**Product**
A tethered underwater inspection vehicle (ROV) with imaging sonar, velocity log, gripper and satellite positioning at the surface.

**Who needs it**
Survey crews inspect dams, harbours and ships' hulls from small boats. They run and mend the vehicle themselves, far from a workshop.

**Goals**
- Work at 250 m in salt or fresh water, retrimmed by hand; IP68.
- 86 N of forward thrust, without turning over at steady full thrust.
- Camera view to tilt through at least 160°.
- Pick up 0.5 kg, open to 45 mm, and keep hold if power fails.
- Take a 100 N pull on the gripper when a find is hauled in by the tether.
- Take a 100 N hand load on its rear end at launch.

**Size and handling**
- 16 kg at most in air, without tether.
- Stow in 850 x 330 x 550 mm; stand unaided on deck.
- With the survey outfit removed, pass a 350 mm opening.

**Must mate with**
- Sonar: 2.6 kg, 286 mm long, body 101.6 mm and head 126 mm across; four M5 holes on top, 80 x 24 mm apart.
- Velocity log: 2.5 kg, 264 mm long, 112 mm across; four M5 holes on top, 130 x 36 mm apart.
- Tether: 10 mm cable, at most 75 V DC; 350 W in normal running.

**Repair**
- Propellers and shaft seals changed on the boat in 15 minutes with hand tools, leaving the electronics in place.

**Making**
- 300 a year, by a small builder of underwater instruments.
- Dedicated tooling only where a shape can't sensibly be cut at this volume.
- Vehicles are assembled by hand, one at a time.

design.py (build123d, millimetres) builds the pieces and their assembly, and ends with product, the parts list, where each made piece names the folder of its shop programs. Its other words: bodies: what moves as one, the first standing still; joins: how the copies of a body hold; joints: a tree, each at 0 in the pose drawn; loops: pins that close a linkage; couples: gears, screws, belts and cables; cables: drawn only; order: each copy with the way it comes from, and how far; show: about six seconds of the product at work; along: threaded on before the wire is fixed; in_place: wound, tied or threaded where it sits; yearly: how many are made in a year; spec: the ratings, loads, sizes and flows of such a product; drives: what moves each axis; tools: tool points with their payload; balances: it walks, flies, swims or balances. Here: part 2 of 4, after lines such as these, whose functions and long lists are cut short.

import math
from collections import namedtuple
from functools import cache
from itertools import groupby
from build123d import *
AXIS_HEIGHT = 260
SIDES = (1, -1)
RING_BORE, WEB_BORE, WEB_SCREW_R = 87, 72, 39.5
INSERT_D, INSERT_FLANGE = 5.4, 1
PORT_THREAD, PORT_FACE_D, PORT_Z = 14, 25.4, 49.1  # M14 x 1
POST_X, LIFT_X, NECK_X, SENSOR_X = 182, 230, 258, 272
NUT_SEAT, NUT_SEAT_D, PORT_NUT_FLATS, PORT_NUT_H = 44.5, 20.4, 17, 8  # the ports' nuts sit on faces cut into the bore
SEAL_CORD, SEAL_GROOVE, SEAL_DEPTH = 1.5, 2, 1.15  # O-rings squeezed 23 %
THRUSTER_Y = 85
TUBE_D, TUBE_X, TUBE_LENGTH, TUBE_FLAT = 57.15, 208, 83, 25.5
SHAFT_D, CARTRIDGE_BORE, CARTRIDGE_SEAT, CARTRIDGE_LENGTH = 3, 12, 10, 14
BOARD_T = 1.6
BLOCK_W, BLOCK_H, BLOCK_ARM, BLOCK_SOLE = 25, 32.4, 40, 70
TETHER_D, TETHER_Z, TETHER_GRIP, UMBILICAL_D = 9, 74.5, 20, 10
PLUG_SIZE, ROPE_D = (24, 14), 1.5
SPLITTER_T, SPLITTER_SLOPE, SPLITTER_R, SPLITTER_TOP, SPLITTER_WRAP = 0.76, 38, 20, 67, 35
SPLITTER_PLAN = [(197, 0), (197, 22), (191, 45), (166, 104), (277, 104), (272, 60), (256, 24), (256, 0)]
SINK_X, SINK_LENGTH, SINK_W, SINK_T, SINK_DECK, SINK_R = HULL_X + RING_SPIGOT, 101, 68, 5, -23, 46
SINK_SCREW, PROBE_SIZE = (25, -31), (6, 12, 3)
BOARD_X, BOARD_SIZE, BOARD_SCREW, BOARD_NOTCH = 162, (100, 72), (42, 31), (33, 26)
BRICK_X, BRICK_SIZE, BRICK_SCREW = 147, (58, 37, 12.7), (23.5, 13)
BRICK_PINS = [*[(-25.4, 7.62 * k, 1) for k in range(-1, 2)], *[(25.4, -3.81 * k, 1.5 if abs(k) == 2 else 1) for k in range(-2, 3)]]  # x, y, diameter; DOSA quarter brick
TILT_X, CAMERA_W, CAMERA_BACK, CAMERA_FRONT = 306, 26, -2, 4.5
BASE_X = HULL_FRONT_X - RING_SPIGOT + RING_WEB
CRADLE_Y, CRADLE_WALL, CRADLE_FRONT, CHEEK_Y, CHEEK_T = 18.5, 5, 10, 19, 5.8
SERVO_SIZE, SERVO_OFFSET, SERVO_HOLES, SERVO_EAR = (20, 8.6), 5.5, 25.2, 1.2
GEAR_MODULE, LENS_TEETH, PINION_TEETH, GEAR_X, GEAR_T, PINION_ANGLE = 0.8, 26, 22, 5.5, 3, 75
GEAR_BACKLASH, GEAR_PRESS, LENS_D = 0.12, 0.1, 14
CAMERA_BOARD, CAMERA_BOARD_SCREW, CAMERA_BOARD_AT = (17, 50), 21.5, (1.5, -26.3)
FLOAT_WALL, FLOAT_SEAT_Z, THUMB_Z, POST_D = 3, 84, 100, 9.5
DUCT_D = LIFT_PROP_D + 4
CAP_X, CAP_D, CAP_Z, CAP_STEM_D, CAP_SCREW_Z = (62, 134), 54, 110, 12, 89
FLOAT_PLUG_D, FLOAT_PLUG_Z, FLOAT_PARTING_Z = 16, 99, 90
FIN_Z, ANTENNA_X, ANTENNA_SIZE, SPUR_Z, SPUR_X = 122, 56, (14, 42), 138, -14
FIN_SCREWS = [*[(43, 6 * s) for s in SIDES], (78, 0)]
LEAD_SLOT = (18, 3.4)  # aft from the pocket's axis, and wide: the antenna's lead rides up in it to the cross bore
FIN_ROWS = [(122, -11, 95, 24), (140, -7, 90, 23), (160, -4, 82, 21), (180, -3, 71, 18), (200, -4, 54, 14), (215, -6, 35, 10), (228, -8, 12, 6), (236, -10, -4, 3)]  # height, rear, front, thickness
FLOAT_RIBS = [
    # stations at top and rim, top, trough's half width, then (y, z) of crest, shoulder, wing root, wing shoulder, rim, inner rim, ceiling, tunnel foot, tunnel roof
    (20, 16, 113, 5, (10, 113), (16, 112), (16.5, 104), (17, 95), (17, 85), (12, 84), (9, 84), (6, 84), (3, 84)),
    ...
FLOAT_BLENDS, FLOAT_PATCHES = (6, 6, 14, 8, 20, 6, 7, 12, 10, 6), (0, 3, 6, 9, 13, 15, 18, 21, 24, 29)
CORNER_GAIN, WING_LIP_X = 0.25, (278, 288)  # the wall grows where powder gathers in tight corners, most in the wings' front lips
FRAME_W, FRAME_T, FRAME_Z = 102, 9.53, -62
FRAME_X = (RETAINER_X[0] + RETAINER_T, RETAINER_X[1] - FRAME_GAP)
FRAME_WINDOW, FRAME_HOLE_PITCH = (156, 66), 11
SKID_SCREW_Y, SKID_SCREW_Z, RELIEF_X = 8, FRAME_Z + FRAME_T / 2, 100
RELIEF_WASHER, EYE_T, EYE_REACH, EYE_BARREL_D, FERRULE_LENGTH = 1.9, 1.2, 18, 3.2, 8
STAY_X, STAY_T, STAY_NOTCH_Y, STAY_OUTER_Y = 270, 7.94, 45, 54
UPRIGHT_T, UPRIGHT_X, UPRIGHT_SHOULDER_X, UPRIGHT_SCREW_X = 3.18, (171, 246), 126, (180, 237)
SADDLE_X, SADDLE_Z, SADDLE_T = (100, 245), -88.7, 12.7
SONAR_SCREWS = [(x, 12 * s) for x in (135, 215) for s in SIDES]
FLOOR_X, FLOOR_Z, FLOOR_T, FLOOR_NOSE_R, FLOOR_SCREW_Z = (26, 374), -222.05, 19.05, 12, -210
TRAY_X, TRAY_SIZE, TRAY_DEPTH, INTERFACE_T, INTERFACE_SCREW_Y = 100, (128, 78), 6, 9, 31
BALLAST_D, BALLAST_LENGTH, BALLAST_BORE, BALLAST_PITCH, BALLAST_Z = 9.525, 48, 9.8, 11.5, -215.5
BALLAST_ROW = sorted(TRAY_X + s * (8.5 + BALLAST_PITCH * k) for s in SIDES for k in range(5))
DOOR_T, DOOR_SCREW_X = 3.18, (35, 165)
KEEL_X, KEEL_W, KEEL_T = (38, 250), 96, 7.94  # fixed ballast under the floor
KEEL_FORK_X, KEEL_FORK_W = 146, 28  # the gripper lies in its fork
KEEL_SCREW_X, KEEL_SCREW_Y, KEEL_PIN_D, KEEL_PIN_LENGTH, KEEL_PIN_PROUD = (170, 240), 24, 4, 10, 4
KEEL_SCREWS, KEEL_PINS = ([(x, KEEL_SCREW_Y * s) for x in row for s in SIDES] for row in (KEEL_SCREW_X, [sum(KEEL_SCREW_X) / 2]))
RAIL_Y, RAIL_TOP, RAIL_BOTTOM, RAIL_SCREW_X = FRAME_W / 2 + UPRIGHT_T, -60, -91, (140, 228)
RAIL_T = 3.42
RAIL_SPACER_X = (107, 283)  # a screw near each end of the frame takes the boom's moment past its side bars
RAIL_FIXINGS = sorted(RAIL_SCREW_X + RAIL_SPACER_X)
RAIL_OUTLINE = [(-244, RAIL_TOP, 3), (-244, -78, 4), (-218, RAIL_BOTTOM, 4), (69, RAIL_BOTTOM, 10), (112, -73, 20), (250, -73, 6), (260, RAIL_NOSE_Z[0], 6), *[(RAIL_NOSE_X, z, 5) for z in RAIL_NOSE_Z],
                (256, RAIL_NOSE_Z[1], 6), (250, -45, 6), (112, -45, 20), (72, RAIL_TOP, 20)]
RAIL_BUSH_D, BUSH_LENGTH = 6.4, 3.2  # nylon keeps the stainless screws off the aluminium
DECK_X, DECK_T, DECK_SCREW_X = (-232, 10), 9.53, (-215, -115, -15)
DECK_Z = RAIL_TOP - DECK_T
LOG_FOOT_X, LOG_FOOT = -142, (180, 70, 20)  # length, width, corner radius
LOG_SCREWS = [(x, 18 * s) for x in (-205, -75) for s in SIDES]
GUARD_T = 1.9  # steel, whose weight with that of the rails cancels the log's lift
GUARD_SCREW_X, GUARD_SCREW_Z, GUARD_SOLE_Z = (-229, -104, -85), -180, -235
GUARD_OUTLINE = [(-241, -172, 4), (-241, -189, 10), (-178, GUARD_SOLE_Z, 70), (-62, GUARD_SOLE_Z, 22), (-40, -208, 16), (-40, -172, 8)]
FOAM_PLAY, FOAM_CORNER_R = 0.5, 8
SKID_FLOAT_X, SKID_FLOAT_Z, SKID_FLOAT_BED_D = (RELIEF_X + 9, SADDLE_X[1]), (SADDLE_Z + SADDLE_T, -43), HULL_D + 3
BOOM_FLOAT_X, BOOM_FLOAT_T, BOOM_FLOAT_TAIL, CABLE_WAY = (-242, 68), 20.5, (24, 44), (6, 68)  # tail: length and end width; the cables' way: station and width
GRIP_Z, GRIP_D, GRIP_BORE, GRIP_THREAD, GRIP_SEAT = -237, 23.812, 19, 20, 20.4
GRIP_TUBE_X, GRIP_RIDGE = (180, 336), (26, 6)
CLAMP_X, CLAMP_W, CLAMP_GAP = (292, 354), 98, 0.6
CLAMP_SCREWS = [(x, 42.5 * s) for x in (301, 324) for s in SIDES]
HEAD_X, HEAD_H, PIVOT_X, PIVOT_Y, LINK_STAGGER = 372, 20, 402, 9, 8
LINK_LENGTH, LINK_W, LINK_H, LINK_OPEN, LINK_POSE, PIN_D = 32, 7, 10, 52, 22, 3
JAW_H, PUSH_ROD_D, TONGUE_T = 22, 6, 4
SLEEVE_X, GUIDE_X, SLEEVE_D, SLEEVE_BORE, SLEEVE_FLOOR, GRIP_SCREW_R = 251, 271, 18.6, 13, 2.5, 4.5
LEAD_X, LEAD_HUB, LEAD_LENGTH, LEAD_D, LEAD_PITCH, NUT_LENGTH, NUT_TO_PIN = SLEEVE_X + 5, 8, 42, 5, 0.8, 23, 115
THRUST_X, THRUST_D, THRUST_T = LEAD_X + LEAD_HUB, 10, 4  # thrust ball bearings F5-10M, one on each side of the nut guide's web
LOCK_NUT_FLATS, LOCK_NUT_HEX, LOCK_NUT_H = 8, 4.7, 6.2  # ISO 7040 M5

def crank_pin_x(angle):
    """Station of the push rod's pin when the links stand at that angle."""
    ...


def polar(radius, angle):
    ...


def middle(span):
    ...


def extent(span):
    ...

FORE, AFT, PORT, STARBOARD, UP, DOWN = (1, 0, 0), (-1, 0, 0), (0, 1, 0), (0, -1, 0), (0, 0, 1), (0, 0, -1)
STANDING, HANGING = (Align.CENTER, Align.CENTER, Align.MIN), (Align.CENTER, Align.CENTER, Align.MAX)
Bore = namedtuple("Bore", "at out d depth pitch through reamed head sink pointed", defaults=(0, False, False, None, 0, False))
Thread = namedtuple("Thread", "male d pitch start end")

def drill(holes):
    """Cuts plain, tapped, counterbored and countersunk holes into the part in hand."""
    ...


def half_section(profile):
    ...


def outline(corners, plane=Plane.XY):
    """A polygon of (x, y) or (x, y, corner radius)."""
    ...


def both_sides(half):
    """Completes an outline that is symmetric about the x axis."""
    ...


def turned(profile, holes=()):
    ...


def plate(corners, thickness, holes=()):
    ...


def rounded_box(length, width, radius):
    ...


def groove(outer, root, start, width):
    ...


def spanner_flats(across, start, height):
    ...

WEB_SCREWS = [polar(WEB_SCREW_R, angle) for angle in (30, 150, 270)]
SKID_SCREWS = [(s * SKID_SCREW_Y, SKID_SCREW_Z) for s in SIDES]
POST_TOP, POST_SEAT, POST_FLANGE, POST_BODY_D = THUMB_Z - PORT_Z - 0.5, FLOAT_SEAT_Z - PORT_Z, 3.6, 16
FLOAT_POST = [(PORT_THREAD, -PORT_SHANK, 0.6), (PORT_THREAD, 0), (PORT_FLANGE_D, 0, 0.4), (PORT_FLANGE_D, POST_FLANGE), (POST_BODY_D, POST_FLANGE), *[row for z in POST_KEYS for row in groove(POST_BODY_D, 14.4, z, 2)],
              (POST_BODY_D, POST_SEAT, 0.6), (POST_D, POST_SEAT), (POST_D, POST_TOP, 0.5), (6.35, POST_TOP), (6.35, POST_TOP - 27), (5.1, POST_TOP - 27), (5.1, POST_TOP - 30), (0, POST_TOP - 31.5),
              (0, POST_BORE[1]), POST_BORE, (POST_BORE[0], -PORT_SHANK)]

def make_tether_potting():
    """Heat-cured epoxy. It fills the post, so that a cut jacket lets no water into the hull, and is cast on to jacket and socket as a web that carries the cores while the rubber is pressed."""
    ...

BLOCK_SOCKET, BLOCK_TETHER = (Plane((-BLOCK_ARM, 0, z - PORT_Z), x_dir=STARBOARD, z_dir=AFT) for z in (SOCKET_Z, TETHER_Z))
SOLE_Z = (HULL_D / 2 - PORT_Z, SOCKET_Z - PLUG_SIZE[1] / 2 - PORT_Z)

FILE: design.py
BLOCK_TOWER = [(0, POST_FLANGE), (28, POST_FLANGE), (28, SOLE_Z[1], 0.8), (BLOCK_W, SOLE_Z[1]), (BLOCK_W, 12, 0.8), (22, 12), (22, BLOCK_H, 1), (0, BLOCK_H)]
BLOCK_ARMS = [(0, BLOCK_ARM, 14, 12, BLOCK_H, 5), (0, BLOCK_ARM, 18, POST_FLANGE, 21.5, 3), (15, BLOCK_ARM, BLOCK_W, POST_FLANGE, 15, 1.5), (14.5, BLOCK_SOLE, 23, *SOLE_Z, 1),
              (0, BLOCK_ARM - 2, 16, 14, 28.6, 1), (0, BLOCK_SOLE - 1, 27.6, POST_FLANGE, SOLE_Z[1] - 0.2, 0.8)]  # from, to, width, bottom, top, edge radius


def make_termination_block():
    """Solid neoprene, vulcanised at 150 C onto the potted post, the neoprene socket and the lead, whose jacket is neoprene and whose cores are in PTFE."""
    with BuildPart() as block:
        revolve(half_section(BLOCK_TOWER), Axis.Z)
        for start, end, width, bottom, top, radius in BLOCK_ARMS:
            with BuildSketch(Plane.YZ.offset(-end)):
                with Locations((0, (bottom + top) / 2)):
                    RectangleRounded(width, top - bottom, radius)
            extrude(amount=end - start)
        revolve(half_section(FLOAT_POST), Axis.Z, mode=Mode.SUBTRACT)
        Cylinder(POST_D / 2, POST_TOP, align=STANDING, mode=Mode.SUBTRACT)
        add(BLOCK_SOCKET * make_accessory_socket(), mode=Mode.SUBTRACT)
        add(make_tether_potting(), mode=Mode.SUBTRACT)
        with Locations(BLOCK_TETHER):
            Cylinder(TETHER_D / 2, TETHER_GRIP, align=HANGING, mode=Mode.SUBTRACT)
    return block.part


def splitter_line(rise):
    """Half of the splitter's section, that far above its underside: ridge, slope, valley, flat and the wrap on the side tube."""
    slope = math.radians(SPLITTER_SLOPE)
    ridge = Vector(0, SPLITTER_TOP - SPLITTER_R)
    normal = Vector(math.sin(slope), math.cos(slope))
    valley_z = TUBE_D / 2 + SPLITTER_T + SPLITTER_R
    valley = Vector((2 * SPLITTER_R + SPLITTER_T - (valley_z - ridge.Y) * normal.Y) / normal.X, valley_z)
    hollow, wrap = SPLITTER_R + SPLITTER_T - rise, TUBE_D / 2 + rise
    return [(Vector(0, SPLITTER_TOP + rise), 0), (ridge + normal * (SPLITTER_R + rise), SPLITTER_R + rise), (valley - normal * hollow, 0), (valley - Vector(0, hollow), -hollow),
            (Vector(THRUSTER_Y, wrap), 0), (Vector(THRUSTER_Y, 0) + Vector(polar(wrap, 90 - SPLITTER_WRAP)), wrap)]


SPLITTER_HOLE_D = 16.4


def make_splitter():
    with BuildPart() as splitter:
        with BuildSketch(Plane.YZ):
            with BuildLine():
                under, over = splitter_line(0), splitter_line(SPLITTER_T)
                for line in (under, over):
                    for (a, _), (b, radius) in zip(line, line[1:]):
                        RadiusArc(a, b, radius) if radius else Line(a, b)
                Line(under[-1][0], over[-1][0])
                mirror(about=Plane.YZ)
            make_face()
        extrude(amount=70, both=True)
        extrude(outline(both_sides([(x - LIFT_X, y) for x, y in SPLITTER_PLAN[1:-1]])), 80, dir=UP, mode=Mode.INTERSECT)
        Cylinder(SPLITTER_HOLE_D / 2, 80, align=STANDING, mode=Mode.SUBTRACT)
    return splitter.part


# ---------------------------------------------------------------- board set and camera

BOARD_SCREWS = [(a * BOARD_SCREW[0], b * BOARD_SCREW[1]) for a in SIDES for b in SIDES]
BRICK_SCREWS = [(s * BRICK_SCREW[0], s * BRICK_SCREW[1]) for s in SIDES]
SINK_HOLES = [*[Bore((0, s * SINK_SCREW[0], SINK_SCREW[1]), AFT, 3, SINK_T, 0.5, True) for s in SIDES], *[Bore((BOARD_X - SINK_X + x, y, SINK_DECK), UP, 3, SINK_T, 0.5, True) for x, y in BOARD_SCREWS],
              *[Bore((BRICK_X - SINK_X + x, y, SINK_DECK), UP, 3.4, SINK_T, through=True) for x, y in BRICK_SCREWS]]


def make_heat_sink():
    """Its foot is screwed, with paste, to the rear ring, whose rim the sea cools."""
    with BuildPart() as sink:
        with BuildSketch(Plane.YZ):
            Circle(SINK_R)
            with Locations((0, SINK_DECK)):
                Rectangle(SINK_W, SINK_R, align=(Align.CENTER, Align.MAX), mode=Mode.INTERSECT)
        extrude(amount=SINK_T)
        with Locations((SINK_LENGTH / 2, 0, SINK_DECK)):
            Box(SINK_LENGTH, SINK_W, SINK_T, align=HANGING)
        drill(SINK_HOLES)
    return sink.part


def circuit_board(corners, screws, hole, pins=()):
    return plate(corners, BOARD_T, [Bore((x, y, BOARD_T), UP, d, BOARD_T) for x, y, d in [*[(*p, hole) for p in screws], *pins]])


BRICK_PADS = [(BRICK_X - BOARD_X + x, y, d + 0.4) for x, y, d in BRICK_PINS]


def make_power_board():
    return circuit_board(rounded_box(*BOARD_SIZE, 2), BOARD_SCREWS, 3.2, BRICK_PADS)


def make_processor_board():
    """Its notch leaves the thrusters' plugs open from above."""
    x, y = (size / 2 for size in BOARD_SIZE)
    return circuit_board(both_sides([(*BOARD_NOTCH, 2), (x, BOARD_NOTCH[1], 2), (x, y, 2), (-x, y, 2)]), BOARD_SCREWS, 3.2)


CAMERA_BOARD_SCREWS = [(0, s * CAMERA_BOARD_SCREW) for s in SIDES]


def make_camera_board():
    return circuit_board(rounded_box(*CAMERA_BOARD, 2), CAMERA_BOARD_SCREWS, 2.2)


PINION_AT = polar(GEAR_MODULE * (LENS_TEETH + PINION_TEETH) / 2, PINION_ANGLE)
SERVO_SCREWS = [s * SERVO_HOLES / 2 - SERVO_OFFSET for s in SIDES]
CAMERA_SCREWS = [(s * 9, -6) for s in SIDES]
COVER_SCREWS = [(s * (CRADLE_Y - CRADLE_WALL / 2), 7) for s in SIDES]
PILOT_D, BASE_T, COVER_T, SPLINE_D, SPLINE_FLATS = 1.8, 3, 1.6, 4, 3.2
CHEEK_OUT = CHEEK_Y + CHEEK_T
TILT_PIN_SEAT = [Bore((0, -CRADLE_Y, 0), STARBOARD, PIN_D - 0.1, CRADLE_WALL, through=True)]


def servo_spline(plane):
    with BuildSketch(plane) as spline:
        Circle(SPLINE_D / 2)
        Rectangle(SPLINE_D, SPLINE_FLATS, mode=Mode.INTERSECT)
    return spline.sketch


def make_camera_base():
    back = BASE_X - TILT_X
    with BuildPart() as base:
        with BuildSketch(Plane.YZ.offset(back)):
            Circle(RING_BORE / 2 - 0.5)
            Circle(WEB_BORE / 2, mode=Mode.SUBTRACT)
        extrude(amount=BASE_T)
        for y in (CHEEK_Y, -CHEEK_OUT):
            extrude(outline(both_sides([(back, 33), (back + BASE_T, 33), (6.5, 25, 3)]), Plane.XZ.offset(-y)), CHEEK_T, dir=PORT)
        with Locations(*[Plane((CAMERA_BOARD_AT[0], -CHEEK_OUT, z), z_dir=STARBOARD) for _, z in CAMERA_BOARD_SCREWS]):
            Cone(4, 2.5, -CAMERA_BOARD_AT[1] - CHEEK_OUT, align=STANDING)
        with Locations((2, CHEEK_OUT, -SERVO_OFFSET)):
            Box(SERVO_SIZE[1] + 4.5, 2 * CHEEK_T, SERVO_SIZE[0] + 0.5, mode=Mode.SUBTRACT)
        drill([Bore((back + BASE_T, *p), FORE, 3.4, BASE_T) for p in WEB_SCREWS])
        drill([Bore((0, CHEEK_OUT, z), PORT, PILOT_D, CHEEK_T) for z in SERVO_SCREWS])
        drill([Bore((*CAMERA_BOARD_AT, z), STARBOARD, 1.6, -CAMERA_BOARD_AT[1] - CHEEK_Y) for _, z in CAMERA_BOARD_SCREWS])
        drill([Bore((0, -CHEEK_OUT, 0), STARBOARD, PIN_D + 0.2, CHEEK_T)])
    return base.part


def make_camera_cradle():
    back = CAMERA_BACK - CRADLE_WALL
    with BuildPart() as cradle:
        extrude(outline([(-CRADLE_Y, -13), (CRADLE_Y, -13), (CRADLE_Y, 25.5, 3), (-CRADLE_Y, 25.5, 3)], Plane.YZ.offset(back)), CRADLE_WALL, dir=FORE)
        with Locations(*[((CAMERA_BACK + CRADLE_FRONT) / 2, y, -1) for y, _ in COVER_SCREWS]):
            Box(CRADLE_FRONT - CAMERA_BACK, CRADLE_WALL, 24)
        with Locations((CAMERA_BACK, PINION_AT[0] - SERVO_OFFSET, PINION_AT[1])):
            Box(2 * CRADLE_WALL, SERVO_SIZE[0] + 0.5, SERVO_SIZE[1] + 0.5, mode=Mode.SUBTRACT)
        extrude(servo_spline(Plane((0, CRADLE_Y, 0), x_dir=UP, z_dir=STARBOARD)), 2.5, mode=Mode.SUBTRACT)
        drill([Bore((CAMERA_BACK, PINION_AT[0] + y, PINION_AT[1]), FORE, PILOT_D, CRADLE_WALL) for y in SERVO_SCREWS])
        drill([Bore((CAMERA_BACK, *p), FORE, 2.4, CRADLE_WALL) for p in CAMERA_SCREWS])
        drill([Bore((CRADLE_FRONT, *p), FORE, PILOT_D, 7) for p in COVER_SCREWS])
        drill([Bore((CAMERA_BACK, 0, 0), FORE, 9, CRADLE_WALL), *TILT_PIN_SEAT])
    return cradle.part


def make_camera_cover():
    with BuildPart() as cover:
        extrude(outline([(-11, -15, 3), (11, -15, 3), (CRADLE_Y, -9, 3), (CRADLE_Y, 17, 3), (11, 28, 3), (-11, 28, 3), (-CRADLE_Y, 17, 3), (-CRADLE_Y, -9, 3)]), COVER_T, dir=UP)
        revolve(half_section([(0, COVER_T), (27, COVER_T), (19, 12), (0, 12)]), Axis.Z)
        drill([Bore((0, 0, 12), UP, LENS_D + 1, 12), *[Bore((*p, COVER_T), UP, 2.4, COVER_T) for p in COVER_SCREWS]])
    return cover.part


def gear_outline(teeth):
    """Involute spur teeth, 20 degrees, the first on +x."""
    pitch = GEAR_MODULE * teeth / 2
    base, root, tip = pitch * math.cos(math.radians(20)), pitch - 1.25 * GEAR_MODULE, pitch + GEAR_MODULE
    unrolled = lambda r: math.tan(math.acos(base / r)) - math.acos(base / r)
    half = lambda r: math.degrees((math.pi * GEAR_MODULE / 2 - GEAR_BACKLASH) / (2 * pitch) + unrolled(pitch) - unrolled(r))
    radii = [base + (tip - base) * k / 4 for k in range(5)]
    with BuildSketch() as gear:
        with BuildLine():
            for angle in (360 * k / teeth for k in range(teeth)):
                for side in SIDES:
                    Line(polar(root, angle + side * half(base)), polar(base, angle + side * half(base)))
                    Spline([polar(r, angle + side * half(r)) for r in radii])
                RadiusArc(polar(tip, angle - half(tip)), polar(tip, angle + half(tip)), -tip)
                RadiusArc(polar(root, angle + half(base)), polar(root, angle + 360 / teeth - half(base)), -root)
        make_face()
    return gear.sketch


def make_lens_gear():
    with BuildPart() as gear:
        extrude(gear_outline(LENS_TEETH), GEAR_T, dir=UP)
        Hole((LENS_D - GEAR_PRESS) / 2)
    return gear.part


def make_focus_pinion():
    with BuildPart() as gear:
        extrude(gear_outline(PINION_TEETH), GEAR_T, dir=UP)
        Hole((SPLINE_D - GEAR_PRESS) / 2)
    return gear.part


# ---------------------------------------------------------------- float and fin


def rib_poles(rib):
    """The poles of one rib, all round from the keel line, three to each blended corner."""
    x_top, x_rim, top, trough, *rest = rib
    rim = rest[4][1]
    corners = [Vector(x_rim + (x_top - x_rim) * (z - rim) / (top - rim), y, z) for y, z in [(0, top), (trough, top), *rest, (0, rest[-1][1] + 0.1)]]
    half = []
    for before, corner, after, blend in zip(corners, corners[1:], corners[2:], FLOAT_BLENDS):
        start, end = (corner + (n - corner) * min(blend / (n - corner).length, 0.38) for n in (before, after))
        half += [start, (start + end + corner * 4) / 6, end]
    return [corners[-1], *[Vector(p.X, -p.Y, p.Z) for p in reversed(half)], corners[0], *half]


@cache
def float_net():
    """The ribs, with one more between each two on curves that never overshoot them."""
    ribs = [rib_poles(rib) for rib in FLOAT_RIBS]
    padded = [[a * 2 - b for a, b in zip(ribs[0], ribs[1])], *ribs, [a * 2 - b for a, b in zip(ribs[-1], ribs[-2])]]
    slope = lambda p, q: 2 * p * q / (p + q) if p * q > 0 else 0
    net = []
    for four in zip(padded, padded[1:], padded[2:], padded[3:]):
        net += [four[1], [Vector(*[(b + c) / 2 + (slope(b - a, c - b) - slope(c - b, d - c)) / 8 for a, b, c, d in zip(*poles)]) for poles in zip(*four)]]
    return net + ribs[-1:]


def moved_rib(k, inset):
    """Rib k of the net, moved that far into the float."""
    net = float_net()
    if inset and k == 1:  # it lies within the tail's wall
        return [(a + b) / 2 for a, b in zip(moved_rib(0, inset), moved_rib(2, inset))]
    rib, behind, ahead, count = net[k], net[max(k - 1, 0)], net[min(k + 1, len(net) - 1)], len(net[k])
    inward = [(rib[(j + 1) % count] - rib[j - 1]).cross(ahead[j] - behind[j]).normalized() for j in range(count)]
    if k in (0, len(net) - 1):
        end = (rib[count // 2] - rib[0]).cross(Vector(0, 1 if k else -1, 0)).normalized()
        inward = [(way + end) / (1 + way.dot(end)) for way in inward]
    along = [(ahead[j] + ahead[j - 1] - behind[j] - behind[j - 1]).normalized() for j in range(count)]
    across = [way.cross((rib[j] - rib[j - 1]).cross(way)) for j, way in enumerate(along)]
    shrunk = lambda poles: [1 - (poles[j] - poles[j - 1]).dot(step) / step.length**2 for j, step in enumerate(across)]
    tight = shrunk([pole + way * inset for pole, way in zip(rib, inward)])
    gain = [min(max(tight[j] + tight[(j + 1) % count], 0) / 2, 1) * CORNER_GAIN * (0 < k < len(net) - 1) for j in range(count)]
    poles = [pole + way * inset * (1 + more) for pole, way, more in zip(rib, inward, gain)]
    most = 0.62 if WING_LIP_X[0] < rib[0].X < WING_LIP_X[1] else 0.75
    for _ in range(40):  # eases corners that are tighter than the wall is thick
        folded = {n % count for j, share in enumerate(shrunk(poles)) if share > most for n in (j - 1, j)}
        poles = [(poles[j - 1] + p * 6 + poles[(j + 1) % count]) / 8 if j in folded else p for j, p in enumerate(poles)]
    return poles


def float_section(k, inset):
    poles = moved_rib(k, inset)
    middle = len(poles) // 2
    knots = [0] * 3 + list(range(middle - 1)) + [middle - 2] * 3
    halves = (poles[: middle + 1], [knots[-1] - n for n in reversed(FLOAT_PATCHES)]), (poles[middle:] + poles[:1], FLOAT_PATCHES)
    return Wire([Edge.make_bspline(half[a : b + 3], knots[a : b + 7], 3) for half, seams in halves for a, b in zip(seams, seams[1:])])


DUCT = [(0, 50), (DUCT_D + 1.4, 50), (DUCT_D, FLOAT_PARTING_Z), (DUCT_D + 0.8, 108), (DUCT_D + 14, 120, 0, 14.5), (DUCT_D + 19, 135), (0, 135)]
CAP_WELL = [(0, 70), (22, 70), (20, CAP_SCREW_Z), (CAP_STEM_D + 0.6, CAP_SCREW_Z), (CAP_STEM_D + 1.4, CAP_Z), (CAP_D + 0.6, CAP_Z), (CAP_D + 3, 135), (0, 135)]
POST_WELL = [(0, 75), (23, 75), (21, FLOAT_SEAT_Z), (POST_D + 1.3, FLOAT_SEAT_Z), (POST_D + 1.1, FLOAT_PARTING_Z), (POST_D + 1.8, 105), (0, 105)]


def well(profile, inset):
    """The room of a round well, grown by the wall."""
    with BuildPart() as room:
        with BuildSketch(Plane.XZ):
            add(Plane.XZ.to_local_coords(half_section(profile)))
            if inset:
                offset(amount=inset)
                split(bisect_by=Plane.YZ)
        revolve(axis=Axis.Z)
    return room.part


@cache
def float_body(inset):
    """The float's outside or, with the wall as inset, the room in it."""
    with BuildPart() as body:
        add(Solid.make_loft([float_section(k, inset) for k in range(len(float_net()))]))
        for stations, profile in (([LIFT_X], DUCT), (CAP_X, CAP_WELL), ([POST_X], POST_WELL)):
            with Locations(*[Location((x, 0), 90) for x in stations]):
                add(well(profile, inset), mode=Mode.SUBTRACT)
        if inset:  # the walls of cap well and thumb recess run together
            extrude(outline([(-6, CAP_Z - 2.2), (6, CAP_Z - 2.2), (13, CAP_Z + 5), (-13, CAP_Z + 5)], Plane.YZ.offset(CAP_X[1] + CAP_D / 2 + 2.4)), 1.4, both=True, mode=Mode.SUBTRACT)
        for z, width in dict([(THUMB_Z - 0.9 * inset, 25 + 0.5 * inset), (THUMB_Z - 0.45 * inset, 25 + 1.7 * inset), (125, 44 + 2.1 * inset)]).items():
            with BuildSketch(Plane((POST_X + 15, 0, z))):
                SlotCenterToCenter(30, width)
        loft(ruled=True, mode=Mode.SUBTRACT)
    return body.part


TAIL = FLOAT_RIBS[0]
TAIL_LEAN = (TAIL[0] - TAIL[1]) / (TAIL[2] - TAIL[8][1])
FLOAT_FILLER = [Bore((TAIL[1] + TAIL_LEAN * (FLOAT_PLUG_Z - TAIL[8][1]), 0, FLOAT_PLUG_Z), tuple(Vector(-1, 0, TAIL_LEAN).normalized()), FLOAT_PLUG_D, 8, through=True)]


def make_float():
    with BuildPart() as shell:
        add(float_body(0))
        drill(FLOAT_FILLER)
        add(float_body(FLOAT_WALL), mode=Mode.SUBTRACT)
    return shell.part


def make_float_core():
    with BuildPart() as core:
        add(float_body(FLOAT_WALL))
        drill(FLOAT_FILLER)
    return core.part


FLOAT_PLUG = [(0, -7), (FLOAT_PLUG_D - 0.8, -7), *groove(FLOAT_PLUG_D + 0.7, FLOAT_PLUG_D + 0.16, -3.6, 3.6)[:3], (24, 0), (24, 1.6, 0.8), (0, 1.6)]  # its barb catches behind the wall
CAP_STEM = CAP_SCREW_Z + 0.6 - CAP_Z
CAP_THREADS = [Thread(False, 5, 0.8, CAP_STEM, CAP_STEM + 12)]

FIN_CAP_H = FIN_Z - CAP_Z
FIN_CAP_HOLES = [Bore((x - CAP_X[0], y, 0), DOWN, 3.8, FIN_CAP_H, through=True, head=(7.5, 6)) for x, y in FIN_SCREWS]


def cap_profile(height):
    return [(CAP_STEM_D, CAP_STEM, 0.6), (CAP_STEM_D, 0), (CAP_D, 0, 0.6), (CAP_D, height, 1), (0, height), (0, CAP_STEM + 14), (4.2, CAP_STEM + 14), (4.2, CAP_STEM + 12), (5, CAP_STEM + 12), (5, CAP_STEM)]


FLOAT_CAP, FIN_CAP = cap_profile(7.5), cap_profile(FIN_CAP_H)


def make_float_plug():
    return turned(FLOAT_PLUG)


def make_float_cap():
    return turned(FLOAT_CAP)


def make_fin_cap():
    return turned(FIN_CAP, FIN_CAP_HOLES)


def fin_section(z, rear, front, thickness):
    """A round nose and a blunt trailing edge."""
    chord = front - rear
    flank = [(rear, 0.8), (rear + 0.3 * chord, 0.42 * thickness), (rear + 0.7 * chord, 0.56 * thickness), (front, 0.36 * thickness)]
    poles = [(x - CAP_X[0], y, z - FIN_Z) for x, y in both_sides([*flank, (front, 0)])]
    return Face(Wire([Edge.make_bspline(poles, [0, 0, 0, 0, 1, 2, 3, 4, 5, 6, 6, 6, 6], 3), Edge.make_line(poles[-1], poles[0])]))


def make_fin():
    spur = (SPUR_X - CAP_X[0], 0, SPUR_Z - FIN_Z)
    with BuildPart() as fin:
        loft([fin_section(*row) for row in FIN_ROWS])
        with Locations(Plane(spur, z_dir=FORE)):
            Cylinder(5.5, 45, align=STANDING)
        with Locations((ANTENNA_X - CAP_X[0], 0)):
            add(turned([(0, 0), (ANTENNA_SIZE[0] + 0.4, 0), (ANTENNA_SIZE[0] + 0.4, ANTENNA_SIZE[1] - 1), (2, ANTENNA_SIZE[1] + 5.2), (0, ANTENNA_SIZE[1] + 5.2)]), mode=Mode.SUBTRACT)
            Box(*LEAD_SLOT, SPUR_Z - FIN_Z, align=(Align.MAX, Align.CENTER, Align.MIN), mode=Mode.SUBTRACT)
        drill([Bore(spur, AFT, 4, ANTENNA_X - SPUR_X, head=(7, 8)), *[Bore((x - CAP_X[0], y, 0), DOWN, 2.8, 11.5) for x, y in FIN_SCREWS]])
    return fin.part


# ---------------------------------------------------------------- sonar skid, rails and guards

FRAME_ROW = [RAIL_SCREW_X[0] + FRAME_HOLE_PITCH * k for k in range(-1, 11)]
FRAME_HOLES = [
    *[Bore((end * extent(FRAME_X) / 2, y, FRAME_T / 2), (end, 0, 0), 3.5, 15, 0.794) for end in SIDES for y, _ in SKID_SCREWS],  # 6-32 UNC
    *[Bore((x - middle(FRAME_X), s * FRAME_W / 2, FRAME_T / 2), (0, s, 0), 5, (FRAME_W - FRAME_WINDOW[1]) / 2, 0.8, True) for s in SIDES for x in FRAME_ROW],
    *[Bore((x - middle(FRAME_X), s * FRAME_W / 2, FRAME_T / 2), (0, s, 0), 5, 19, 0.8) for s in SIDES for x in RAIL_SPACER_X],
    *[Bore((STAY_X - middle(FRAME_X), s * STAY_NOTCH_Y, FRAME_T / 2), (0, s, 0), 3, 13, 0.5, True) for s in SIDES],
    Bore((RELIEF_X - middle(FRAME_X), 0, FRAME_T), UP, 4.17, FRAME_T, 0.794, True),  # 8-32 UNC
]


def make_top_frame():
    with BuildPart() as frame:
        with BuildSketch():
            RectangleRounded(extent(FRAME_X), FRAME_W, 12)
            RectangleRounded(*FRAME_WINDOW, 5, mode=Mode.SUBTRACT)
            for s in SIDES:
                with Locations((STAY_X - middle(FRAME_X), s * (STAY_NOTCH_Y + 10))):
                    RectangleRounded(STAY_T + 5.4, 20, 2.6, mode=Mode.SUBTRACT)
        extrude(amount=FRAME_T)
        drill(FRAME_HOLES)
    return frame.part


STAY_HOLES = [Bore((STAY_OUTER_Y, SKID_SCREW_Z, STAY_T / 2), (1, 0, 0), 3.2, STAY_OUTER_Y - STAY_NOTCH_Y, through=True)]


def make_thruster_stay():
    """Props a side tube from the frame, and so keeps the skid from rocking on its screws."""
    with BuildPart() as stay:
        extrude(outline([(STAY_NOTCH_Y, FRAME_Z), (STAY_OUTER_Y, FRAME_Z, 1), (STAY_OUTER_Y, -48, 4), (84, -27), (66, -16), (STAY_NOTCH_Y, -43)]), STAY_T, dir=UP)
        with Locations((THRUSTER_Y, 0)):
            Hole(TUBE_D / 2)
        drill(STAY_HOLES)
    return stay.part


SADDLE_SCREW_Z = SADDLE_Z + SADDLE_T / 2


def make_upright():
    rear, front = UPRIGHT_X
    with BuildPart() as upright:
        extrude(outline([(rear, FLOOR_Z + 2, 4), (front, FLOOR_Z + 2, 4), (front, -38, 3), (UPRIGHT_SHOULDER_X, -38, 3), (UPRIGHT_SHOULDER_X, -94, 6), (rear, -94, 6)]), UPRIGHT_T, dir=UP)
        with BuildSketch():
            with Locations(*[(x, SKID_SCREW_Z) for x in RAIL_SCREW_X]):
                Circle(2.6)  # the screws hold the sonar's aim by form
                with Locations((0, 11)):
                    SlotOverall(9.5, 5.2, rotation=90)
            with Locations(*[(x, z) for x in UPRIGHT_SCREW_X for z in (SADDLE_SCREW_Z, FLOOR_SCREW_Z)]):
                Circle(2.2)
        extrude(amount=UPRIGHT_T, mode=Mode.SUBTRACT)
    return upright.part


def edge_holes(stations, span, width, z, depth=15):
    return [Bore((x - middle(span), s * width / 2, z), (0, s, 0), 4, depth, 0.7) for s in SIDES for x in stations]


SADDLE_HOLES = [*edge_holes(UPRIGHT_SCREW_X, SADDLE_X, FRAME_W, SADDLE_T / 2), *[Bore((x - middle(SADDLE_X), y, SADDLE_T), UP, 5.5, SADDLE_T, through=True, head=(10.5, 4.7)) for x, y in SONAR_SCREWS]]


def make_sonar_saddle():
    return plate(rounded_box(extent(SADDLE_X), FRAME_W, 3), SADDLE_T, SADDLE_HOLES)


FLOOR_HOLES = [*edge_holes(UPRIGHT_SCREW_X, FLOOR_X, FRAME_W, FLOOR_SCREW_Z - FLOOR_Z), *[Bore((x - middle(FLOOR_X), y, 0), DOWN, 4, 13, 0.7) for x, y in CLAMP_SCREWS + KEEL_SCREWS],
               *[Bore((x - middle(FLOOR_X), y, 0), DOWN, KEEL_PIN_D - 0.03, KEEL_PIN_LENGTH - KEEL_PIN_PROUD, reamed=True, pointed=True) for x, y in KEEL_PINS],
               *[Bore((TRAY_X - middle(FLOOR_X), s * INTERFACE_SCREW_Y, FLOOR_T - TRAY_DEPTH), UP, 3, FLOOR_T - TRAY_DEPTH, 0.5, True) for s in SIDES]]
BALLAST_HOLES = [*[Bore((x - middle(FLOOR_X), FRAME_W / 2, BALLAST_Z - FLOOR_Z), PORT, BALLAST_BORE, 2 * BALLAST_LENGTH + 0.3) for x in BALLAST_ROW],
                 *[Bore((x - middle(FLOOR_X), FRAME_W / 2, FLOOR_SCREW_Z - FLOOR_Z), PORT, 4, 11, 0.7) for x in DOOR_SCREW_X]]


def make_skid_floor():
    with BuildPart() as floor:
        Box(extent(FLOOR_X), FRAME_W, FLOOR_T, align=STANDING)
        fillet(floor.edges().filter_by(Axis.Y).group_by(Axis.Z)[0], FLOOR_NOSE_R)
        with BuildSketch(Plane.XY.offset(FLOOR_T)):
            with Locations((TRAY_X - middle(FLOOR_X), 0)):
                RectangleRounded(*TRAY_SIZE, 8)
            with Locations((308 - middle(FLOOR_X), 0)):
                RectangleRounded(112, 70, 8)
        extrude(amount=-TRAY_DEPTH, mode=Mode.SUBTRACT)
        drill(FLOOR_HOLES + BALLAST_HOLES)
    return floor.part


DECK_SCREW_Z = DECK_Z + DECK_T / 2
RAIL_HOLES = [Bore((x, z, RAIL_T), UP, d, RAIL_T, through=True)
              for stations, z, d in ((RAIL_FIXINGS, SKID_SCREW_Z, RAIL_BUSH_D + 0.1), ([STAY_X], SKID_SCREW_Z, 6.5), (DECK_SCREW_X, DECK_SCREW_Z, INSERT_D + 0.1)) for x in stations]


def make_log_rail():
    """Stands on edge along the whole frame, and reaches aft to carry the velocity log."""
    return plate(RAIL_OUTLINE, RAIL_T, RAIL_HOLES)


def make_ballast_rod():
    with BuildPart() as rod:
        Cylinder(BALLAST_D / 2, BALLAST_LENGTH, align=STANDING)
    return rod.part


def make_ballast_door():
    """With both screws slackened, it swings up about the rear one."""
    rear, front = DOOR_SCREW_X
    with BuildPart() as door:
        with BuildSketch():
            with Locations((middle(DOOR_SCREW_X), FLOOR_Z + FLOOR_T / 2)):
                RectangleRounded(extent(DOOR_SCREW_X) + 11, FLOOR_T - 1, 4)
            with Locations((rear, FLOOR_SCREW_Z)):
                Circle(2.2, mode=Mode.SUBTRACT)
            SlotCenterPoint((front, FLOOR_Z), (front, FLOOR_SCREW_Z), 4.4, mode=Mode.SUBTRACT)
        extrude(amount=DOOR_T)
    return door.part


KEEL_HOLES = [*[Bore((*p, KEEL_T), UP, 4.5, KEEL_T, through=True) for p in KEEL_SCREWS], *[Bore((*p, KEEL_T), UP, KEEL_PIN_D + 0.4, KEEL_PIN_PROUD + 0.5, pointed=True) for p in KEEL_PINS]]


def make_keel_plate():
    rear, front = KEEL_X
    return plate(both_sides([(rear, KEEL_W / 2, 8), (front, KEEL_W / 2, 8), (front, KEEL_FORK_W / 2, 4), (KEEL_FORK_X, KEEL_FORK_W / 2, 8)]), KEEL_T, KEEL_HOLES)


SKID_FLOAT_SHOULDER_Z = FRAME_Z - FOAM_PLAY


def make_skid_float():
    """Shut in between saddle and top frame; its boss stands in the frame's window, clear of the hull."""
    bottom, top = SKID_FLOAT_Z
    with BuildPart() as block:
        with BuildSketch(Plane((middle(SKID_FLOAT_X), 0, bottom))):
            RectangleRounded(extent(SKID_FLOAT_X), FRAME_W - 2 * FOAM_PLAY, FOAM_CORNER_R)
        extrude(amount=SKID_FLOAT_SHOULDER_Z - bottom)
        with BuildSketch(Plane((middle(FRAME_X), 0, SKID_FLOAT_SHOULDER_Z))):
            RectangleRounded(*(size - 2 * FOAM_PLAY for size in FRAME_WINDOW), FOAM_CORNER_R)
        extrude(amount=top - SKID_FLOAT_SHOULDER_Z)
        with BuildSketch(Plane.YZ):
            Circle(SKID_FLOAT_BED_D / 2)
        extrude(amount=FRAME_X[1], mode=Mode.SUBTRACT)
    return block.part


def make_boom_float():
    """A collar round the log's foot, shut in between the log and its deck; the cables come down through its fork."""
    (rear, front), side = BOOM_FLOAT_X, RAIL_Y - FOAM_PLAY
    corners = [(rear, BOOM_FLOAT_TAIL[1] / 2), (rear + BOOM_FLOAT_TAIL[0], side), (front, side), (front, CABLE_WAY[1] / 2), (CABLE_WAY[0], CABLE_WAY[1] / 2)]
    with BuildPart() as block:
        extrude(outline(both_sides([(*corner, FOAM_CORNER_R) for corner in corners])), BOOM_FLOAT_T, dir=UP)
        with BuildSketch(Plane((LOG_FOOT_X, 0, 0))):
            RectangleRounded(*LOG_FOOT)
            offset(amount=FOAM_PLAY)
        extrude(amount=BOOM_FLOAT_T, mode=Mode.SUBTRACT)
    return block.part


DECK_HOLES = [*edge_holes(DECK_SCREW_X, DECK_X, 2 * RAIL_Y, DECK_T / 2, 17), *[Bore((x - middle(DECK_X), y, DECK_T), UP, 5.5, DECK_T, through=True, head=(10.5, 4)) for x, y in LOG_SCREWS]]


def make_log_deck():
    return plate(rounded_box(extent(DECK_X), 2 * RAIL_Y, 3), DECK_T, DECK_HOLES)


GUARD_HOLES = [Bore((x, GUARD_SCREW_Z, GUARD_T), UP, 5.5, GUARD_T, through=True) for x in GUARD_SCREW_X]


def make_log_guard():
    return plate(GUARD_OUTLINE, GUARD_T, GUARD_HOLES)


# ---------------------------------------------------------------- gripper

CLAMP_OUTLINE = both_sides([(0, CLAMP_W / 2, 5), (42, CLAMP_W / 2, 6), (extent(CLAMP_X), 14, 10)])
CLAMP_UPPER, CLAMP_LOWER, CLAMP_HEAD = FLOOR_Z - GRIP_Z, AXIS_HEIGHT + GRIP_Z, 13.5
CLAMP_BASE_HOLES = [Bore((x - CLAMP_X[0], y, -CLAMP_UPPER), DOWN, 4.4, CLAMP_UPPER, through=True) for x, y in CLAMP_SCREWS]
CLAMP_CAP_HOLES = [Bore((x - CLAMP_X[0], y, -CLAMP_LOWER), DOWN, 4.4, CLAMP_LOWER, through=True, head=(8.6, CLAMP_HEAD)) for x, y in CLAMP_SCREWS]
CLAMP_EDGE_R, RIDGE_DEPTH = 4, GRIP_RIDGE[0] / 2 + 0.2


def clamp_half(height, holes, edge=0):
    with BuildPart() as half:
        extrude(outline(CLAMP_OUTLINE, Plane.XY.offset(-height)), height - CLAMP_GAP / 2, dir=UP)
        if edge:
            fillet(half.edges().group_by(Axis.Z)[0], edge)
        Cylinder(GRIP_D / 2, 3 * extent(CLAMP_X), rotation=(0, 90, 0), mode=Mode.SUBTRACT)
        with BuildSketch(Plane((GRIP_TUBE_X[1] + GRIP_RIDGE[1] / 2 - CLAMP_X[0], 0, 0))):
            SlotCenterToCenter(GRIP_RIDGE[0], GRIP_RIDGE[1] + 0.2, rotation=90)
        extrude(amount=-RIDGE_DEPTH, mode=Mode.SUBTRACT)
        drill(holes)
    return half.part


def make_clamp_base():
    return clamp_half(CLAMP_UPPER, CLAMP_BASE_HOLES)


def make_clamp_cap():
    return clamp_half(CLAMP_LOWER, CLAMP_CAP_HOLES, CLAMP_EDGE_R)


GRIP_LENGTH, GRIP_SEAL_Z = extent(GRIP_TUBE_X), 2.5
GRIP_TUBE_END = [(GRIP_BORE, 17), *groove(GRIP_THREAD, 20.3, 17, -2)[1:], (GRIP_THREAD, 6), (GRIP_SEAT, 6), (GRIP_SEAT, 0, 0.5), (GRIP_D, 0, 0.3)]
GRIPPER_TUBE = [*GRIP_TUBE_END, *[(d, GRIP_LENGTH - z, *rest) for d, z, *rest in reversed(GRIP_TUBE_END)]]
GRIPPER_TUBE_THREADS = [Thread(False, GRIP_THREAD, 1, 6, 15), Thread(False, GRIP_THREAD, 1, GRIP_LENGTH - 6, GRIP_LENGTH - 15)]
GRIP_SPIGOT = [(GRIP_THREAD, -14, 0.6), *groove(GRIP_THREAD, 18.5, -7, 2)[:3], (GRIP_SEAT - 0.1, -5), *groove(GRIP_SEAT - 0.1, GRIP_SEAT - 2 * SEAL_DEPTH, -GRIP_SEAL_Z - 1, SEAL_GROOVE), (GRIP_SEAT - 0.1, 0)]
GRIP_SPIGOT_THREAD = Thread(True, GRIP_THREAD, 1, -14, -7)
NOSE_LENGTH, NOSE_STUD, NOSE_THREAD, HEAD_BORE = HEAD_X - GRIP_TUBE_X[1], 12, 14, 14
HEAD_KEYS = [(5, s * HEAD_BORE / 2) for s in SIDES]  # two pins lie half in the head and half in the nose cap's slots
KEY_SLOT = PIN_D + 0.1
NOSE_CAP = [(NOSE_THREAD, -20, 0.6), *groove(NOSE_THREAD, 12.5, -15.5, 1.5)[:3], *GRIP_SPIGOT, (GRIP_RIDGE[0], 0, 0.3), (*GRIP_RIDGE, 0.3), (GRIP_D, GRIP_RIDGE[1]), (GRIP_D, NOSE_LENGTH, 1.5),
            (HEAD_BORE - 0.06, NOSE_LENGTH), (HEAD_BORE - 0.06, NOSE_LENGTH + NOSE_STUD, 0.6), (10, NOSE_LENGTH + NOSE_STUD, 0.3), (10, NOSE_LENGTH + NOSE_STUD - 3),
            (PUSH_ROD_D + 0.1, NOSE_LENGTH + NOSE_STUD - 3), (PUSH_ROD_D + 0.1, 20), (8, 20), (8, -20)]
NOSE_CAP_THREADS = [Thread(True, NOSE_THREAD, 1, -20, -15.5), GRIP_SPIGOT_THREAD]
TAIL_CAP_LENGTH, GLAND_THREAD, GLAND_STUD, GLAND_LENGTH, GLAND_SEAL, GLAND_GRIP, GRIP_CABLE_D = 10, 10, 8, 18, 11.5, (9, 7, 8), 6
TAIL_CAP = [*GRIP_SPIGOT, (GRIP_D, 0, 0.3), (GRIP_D, TAIL_CAP_LENGTH, 0.6), (GLAND_THREAD, TAIL_CAP_LENGTH), (GLAND_THREAD, 0), (GLAND_THREAD - 1, 0), (GLAND_THREAD - 1, -14)]
TAIL_CAP_THREADS = [GRIP_SPIGOT_THREAD, Thread(False, GLAND_THREAD, 1, TAIL_CAP_LENGTH, 0)]
TAIL_CAP_HOLES = [Bore((s * 9.8, 0, TAIL_CAP_LENGTH), UP, 2, 3) for s in SIDES]  # for a pin spanner


def make_gripper_tube():
    return turned(GRIPPER_TUBE)


def make_nose_cap():
    with BuildPart() as cap:
        revolve(half_section(NOSE_CAP), Axis.Z)
        with Locations(*[(y, 0, NOSE_LENGTH + x) for x, y in HEAD_KEYS]):
            Box(KEY_SLOT, HEAD_BORE, KEY_SLOT, mode=Mode.SUBTRACT)
    return cap.part


def make_tail_cap():
    """It is screwed home round the loose cable; the gland's nut is tightened last."""
    return turned(TAIL_CAP, TAIL_CAP_HOLES)


SLEEVE_LENGTH, GUIDE_LENGTH, GUIDE_STUD, SET_SCREW_Z, HUB_DEPTH = GUIDE_X - SLEEVE_X, GRIP_TUBE_X[1] - 14 - GUIDE_X, GUIDE_X - THRUST_X, 3, 5.5


def sleeve_mouth(length):
    return [(SLEEVE_D, length, 0.3), (NOSE_THREAD, length), (NOSE_THREAD, length - 8), (SLEEVE_BORE, length - 8)]


DRIVE_SLEEVE = [(SLEEVE_D, 0, 0.5), *sleeve_mouth(SLEEVE_LENGTH), (SLEEVE_BORE, SLEEVE_FLOOR), (5, SLEEVE_FLOOR), (5, 0)]
DRIVE_SLEEVE_THREADS = [Thread(False, NOSE_THREAD, 1, SLEEVE_LENGTH, SLEEVE_LENGTH - 8)]
GRIP_MOTOR_SCREWS = [(s * GRIP_SCREW_R, 0) for s in SIDES]
DRIVE_SLEEVE_HOLES = [*[Bore((*p, 0), DOWN, 2.2, SLEEVE_FLOOR, through=True) for p in GRIP_MOTOR_SCREWS], Bore((0, SLEEVE_D / 2, LEAD_X + SET_SCREW_Z - SLEEVE_X), (0, 1, 0), 4.5, 4, through=True)]
THRUST_SEAT, GUIDE_FLOOR = (THRUST_D + 0.1, THRUST_T - GUIDE_STUD), (LEAD_D + 0.5, 2)
NUT_GUIDE = [(NOSE_THREAD, -GUIDE_STUD, 0.6), *groove(NOSE_THREAD, 12.5, -1.5, 1.5)[:3], (SLEEVE_D, 0, 0.3), *sleeve_mouth(GUIDE_LENGTH), (SLEEVE_BORE, GUIDE_FLOOR[1]),
             (THRUST_SEAT[0], GUIDE_FLOOR[1]), (THRUST_SEAT[0], 0), (GUIDE_FLOOR[0], 0), (GUIDE_FLOOR[0], THRUST_SEAT[1]), THRUST_SEAT, (THRUST_SEAT[0], -GUIDE_STUD)]
NUT_GUIDE_THREADS = [Thread(True, NOSE_THREAD, 1, -GUIDE_STUD, -1.5), Thread(False, NOSE_THREAD, 1, GUIDE_LENGTH, GUIDE_LENGTH - 8)]
LEAD_SCREW = [(9, 0, 0.3), (9, LEAD_HUB, 0.3), (LEAD_D, LEAD_HUB), (LEAD_D, LEAD_LENGTH, 0.5), (0, LEAD_LENGTH), (0, HUB_DEPTH), (SHAFT_D, HUB_DEPTH), (SHAFT_D, 0)]
LEAD_SCREW_THREADS = [Thread(True, LEAD_D, LEAD_PITCH, LEAD_LENGTH, LEAD_HUB + GUIDE_STUD + THRUST_T - 1)]
LEAD_SCREW_HOLES = [Bore((0, 4.5, SET_SCREW_Z), (0, 1, 0), 2.5, 4, 0.45, True)]
DRIVE_NUT = [(12.7, 0, 0.5), (12.7, NUT_LENGTH, 0.5), (LEAD_D, NUT_LENGTH), (LEAD_D, 0)]
DRIVE_NUT_THREADS = [Thread(False, LEAD_D, LEAD_PITCH, NUT_LENGTH, 0)]
ROD_PIN_Z = NUT_TO_PIN - NUT_LENGTH
ROD_STUD, NUT_SCREW_Z = 6.3, NUT_LENGTH - 3.5
DRIVE_NUT_HOLES = [Bore((0, 6.35, NUT_SCREW_Z), (0, 1, 0), 2.5, 5, 0.45, True)]  # its set screw keeps the nut from turning on the rod
PUSH_ROD = [(0, -ROD_STUD), (LEAD_D, -ROD_STUD, 0.5), *groove(LEAD_D, 3.9, -1.3, 1.3)[:3], (PUSH_ROD_D, 0, 0.3), (PUSH_ROD_D, ROD_PIN_Z + 4, 0.5), (0, ROD_PIN_Z + 4)]
PUSH_ROD_THREADS = [Thread(True, LEAD_D, LEAD_PITCH, -ROD_STUD, -1.3)]
PUSH_ROD_HOLES = [Bore((0, TONGUE_T / 2, ROD_PIN_Z), (0, 1, 0), PIN_D - 0.03, TONGUE_T, through=True, reamed=True)]


def make_drive_sleeve():
    return turned(DRIVE_SLEEVE, DRIVE_SLEEVE_HOLES)


def make_nut_guide():
    """The grip pulls the lead screw's hub against the thrust bearing in its stud; the sea and the opening jaws push the lock nut against the one in its floor."""
    return turned(NUT_GUIDE)


def make_lead_screw():
    return turned(LEAD_SCREW, LEAD_SCREW_HOLES)


def make_drive_nut():
    return turned(DRIVE_NUT, DRIVE_NUT_HOLES)


def make_push_rod():
    """Its tongue lies between the tails of the crank links, which keep it from turning."""
    with BuildPart() as rod:
        revolve(half_section(PUSH_ROD), Axis.Z)
        with Locations(*[(0, s * (TONGUE_T / 2 + 1), ROD_PIN_Z) for s in SIDES]):
            Box(8, 2, 16, mode=Mode.SUBTRACT)
        drill(PUSH_ROD_HOLES)
    return rod.part


HEAD_PINS = [(PIVOT_X - HEAD_X - k * LINK_STAGGER, s * (PIVOT_Y + k * LINK_STAGGER)) for k in (0, 1) for s in SIDES]
HEAD_SLOT_X, HEAD_RECESS, JAW_SLOT_X, FORK_W, PIN_SEAT, PIN_RUN = 15, 1.5, 5, LINK_H + 0.2, PIN_D - 0.03, PIN_D + 0.1
HEAD_CHANNEL, HEAD_EDGE_R = both_sides([(42, 5.5, 2.6), (13, 5.5, 2.6)]), 1.5
HEAD_HOLES = [*[Bore((*p, HEAD_H / 2), UP, PIN_SEAT, HEAD_H, through=True, reamed=True) for p in HEAD_PINS + HEAD_KEYS], Bore((crank_pin_x(LINK_POSE) - HEAD_X, 0, HEAD_H / 2), UP, 3.4, HEAD_H, through=True),
              Bore((0, 0, 0), AFT, HEAD_BORE, NOSE_STUD), Bore((0, 0, 0), AFT, PUSH_ROD_D + 0.4, HEAD_SLOT_X, through=True)]


def make_gripper_head():
    with BuildPart() as head:
        extrude(outline(both_sides([(0, 11, 2), (6, 11, 6), (18, 22.5, 4), (26, 22.5, 4), (37, 11, 4)])), HEAD_H / 2, both=True)
        fillet(head.edges().filter_by(Axis.Z, reverse=True), HEAD_EDGE_R)
        with Locations((HEAD_SLOT_X + 20, 0)):
            Box(40, 60, FORK_W, mode=Mode.SUBTRACT)
        for s in SIDES:
            extrude(outline(HEAD_CHANNEL, Plane.XY.offset(s * HEAD_H / 2)), HEAD_RECESS, both=True, mode=Mode.SUBTRACT)
        drill(HEAD_HOLES)
    return head.part


LINK_HOLES = [Bore((x, 0, LINK_H / 2), UP, PIN_RUN, LINK_H, through=True, reamed=True) for x in (0, LINK_LENGTH)]


def make_guide_link():
    with BuildPart() as link:
        with BuildSketch():
            SlotCenterPoint((LINK_LENGTH / 2, 0), (0, 0), LINK_W)
        extrude(amount=LINK_H / 2, both=True)
        drill(LINK_HOLES)
    return link.part


CRANK_TAIL_T = (LINK_H - TONGUE_T) / 2 - 0.1


def make_crank_link():
    tail, reach = -90 - LINK_OPEN / 2, PIVOT_Y / math.cos(math.radians(LINK_OPEN / 2)) + 0.2
    with BuildPart() as link:
        with BuildSketch(Plane.XY.offset(-LINK_H / 2)) as lower:
            SlotCenterPoint((LINK_LENGTH / 2, 0), (0, 0), LINK_W)
            SlotCenterPoint(polar(reach / 2, tail), (0, 0), LINK_W)
            fillet(lower.vertices().sort_by_distance((2.2, -LINK_W / 2, 0))[0], 4.2)
            SlotCenterPoint(polar((PIVOT_Y - 0.2 + reach) / 2, tail), polar(reach, tail), PIN_RUN, mode=Mode.SUBTRACT)
        extrude(amount=CRANK_TAIL_T)
        with BuildSketch():
            SlotCenterPoint((LINK_LENGTH / 2, 0), (0, 0), LINK_W)
        extrude(amount=LINK_H / 2, both=True)
        drill(LINK_HOLES)
    return link.part


JAW_OUTLINE = [(-13, 5, 3), (-3, -5, 3), (10, -PIVOT_Y), (34, -PIVOT_Y), (34, -5, 2), (-3, 13, 4), (-13, 13, 3)]
JAW_WINDOW = both_sides([(27, 5.5, 4.2), (11, 5.5, 4.2)])
JAW_BAR = (23, -2.9)  # a steel pin across the window
JAW_PINS = [(0, 0), (-LINK_STAGGER, LINK_STAGGER), JAW_BAR]
JAW_CRADLE = [(x, y - PIVOT_Y, 3.3) for x, y in ((13, -6), (30, -6), (30, 3), (13, 3))]  # the tips hook behind a rope or bar, and the screw locks them there
JAW_HOLES = [Bore((*p, JAW_H / 2), UP, PIN_SEAT, JAW_H, through=True, reamed=True) for p in JAW_PINS]


def make_jaw():
    with BuildPart() as jaw:
        extrude(outline(JAW_OUTLINE), JAW_H / 2, both=True)
        extrude(outline(JAW_CRADLE), JAW_H, both=True, mode=Mode.SUBTRACT)
        with Locations((JAW_SLOT_X - 15, 0)):
            Box(30, 40, FORK_W, mode=Mode.SUBTRACT)
        extrude(outline(JAW_WINDOW, Plane.XZ), 20, both=True, mode=Mode.SUBTRACT)
        drill(JAW_HOLES)
    return jaw.part


# ---------------------------------------------------------------- bought parts

PAN_HEADS = {2: (4, 1.6), 2.2: (4.2, 1.8), 2.5: (5, 2.1), 3: (5.6, 2.4), 3.5: (6.6, 2.7), 4: (8, 3.1), 4.17: (8.1, 2.9), 5: (9.5, 3.7)}


def make_pan_screw(d, length):
    across, height = PAN_HEADS[d]
    with BuildPart() as screw:
        revolve(half_section([(0, -length), (d, -length, 0.12 * d), (d, 0), (across, 0), (across, 0.45 * height), (0.6 * across, height, 0, -0.7 * height), (0, height)]), Axis.Z)
        with BuildSketch(Plane.XY.offset(height)):
            Rectangle(0.5 * across, 0.2 * d)
            Rectangle(0.2 * d, 0.5 * across)
        extrude(amount=-0.6 * height, mode=Mode.SUBTRACT)
    return screw.part


def make_socket_screw(d, length, across, key):
    """A cap screw or, without a head, a set screw."""
    top = d if across else 0
    with BuildPart() as screw:
        revolve(half_section([(0, -length), (d, -length, 0.12 * d), (d, 0), *([(across, 0), (across, top, 0.1 * d)] if across else []), (0, top)]), Axis.Z)
        with BuildSketch(Plane.XY.offset(top)):
            RegularPolygon(key / 2, 6, major_radius=False)
        extrude(amount=-0.52 * d, mode=Mode.SUBTRACT)
    return screw.part


def make_acorn_nut(d, across):
    crown = 0.95 * across
    with BuildPart() as nut:
        with BuildSketch():
            RegularPolygon(across / 2, 6, major_radius=False)
        extrude(amount=0.8 * d)
        revolve(half_section([(0, 0), (crown, 0), (crown, 2 * d - crown / 2), (0, 2 * d, 0, -crown / 2)]), Axis.Z)
        drill([Bore((0, 0, 0), DOWN, d, 1.2 * d)])
    return nut.part


NECK_NUT_HOLE = [Bore((0, 0, 0), UP, PORT_THREAD, PORT_NUT_H, 1, True)]


def make_lock_nut():
    with BuildPart() as nut:
        with BuildSketch():
            RegularPolygon(LOCK_NUT_FLATS / 2, 6, major_radius=False)
        extrude(amount=LOCK_NUT_HEX)
        revolve(half_section([(0, LOCK_NUT_HEX), (LOCK_NUT_FLATS - 0.5, LOCK_NUT_HEX), (LOCK_NUT_FLATS - 0.5, LOCK_NUT_H, 0.5), (0, LOCK_NUT_H)]), Axis.Z)
        drill([Bore((0, 0, 0), DOWN, LEAD_D, LOCK_NUT_H)])
    return nut.part


def make_neck_nut():
    with BuildPart() as nut:
        with BuildSketch():
            RegularPolygon(PORT_NUT_FLATS / 2, 6, major_radius=False)
        extrude(amount=-PORT_NUT_H)
        drill(NECK_NUT_HOLE)
    return nut.part


def make_standoff(length):
    with BuildPart() as standoff:
        with BuildSketch():
            RegularPolygon(2.75, 6, major_radius=False, rotation=30)
        extrude(amount=length)
        revolve(half_section([(0, 0), (6.49, 0, 0.44), (6.49, length, 0.44), (0, length)]), Axis.Z, mode=Mode.INTERSECT)
        revolve(half_section([(0, -6), (3, -6, 0.3), *groove(3, 2.35, -0.75, 0.75)[:3], (0, 0)]), Axis.Z)
        drill([Bore((0, 0, length), UP, 3, 6)])
    return standoff.part


def make_ring(inside, outside, height):
    return turned([(inside, 0), (outside, 0), (outside, height), (inside, height)])


def make_gland():
    with BuildPart() as gland:
        revolve(half_section([(GLAND_THREAD, -GLAND_STUD, 0.6), (GLAND_THREAD, 0), (17, 0), (17, 6, 0.5), *groove(15.6, 12, 6, 1.5)[1:], (15.6, GLAND_LENGTH, 2), (GRIP_CABLE_D + 0.4, GLAND_LENGTH),
                              *groove(GRIP_CABLE_D + 0.4, *GLAND_GRIP)[::-1], (GRIP_CABLE_D + 0.4, -GLAND_STUD)]), Axis.Z)
        spanner_flats(14, 7.5, GLAND_LENGTH)
        spanner_flats(16, 2, 4)
        add(make_ring(GLAND_SEAL - 0.7, GLAND_SEAL + 3.7, SEAL_DEPTH), mode=Mode.SUBTRACT)
    return gland.part


def make_rope_eye():
    with BuildPart() as eye:
        Cylinder(5, EYE_T, align=STANDING)
        with Locations((-6, 0)):
            Box(6, 2.4, EYE_T, align=STANDING)
        with Locations(Plane((-EYE_REACH, 0, EYE_BARREL_D / 2 + 0.1), z_dir=FORE)):
            add(turned([(ROPE_D, 0), (EYE_BARREL_D, 0), (EYE_BARREL_D, 11), (0, 11), (0, 9), (ROPE_D, 9)]))
        Hole(2.2)
    return eye.part


def make_ferrule():
    with BuildPart() as ferrule:
        with BuildSketch():
            SlotCenterToCenter(ROPE_D, 3.4)
            SlotCenterToCenter(ROPE_D, ROPE_D, mode=Mode.SUBTRACT)
        extrude(amount=FERRULE_LENGTH)
    return ferrule.part
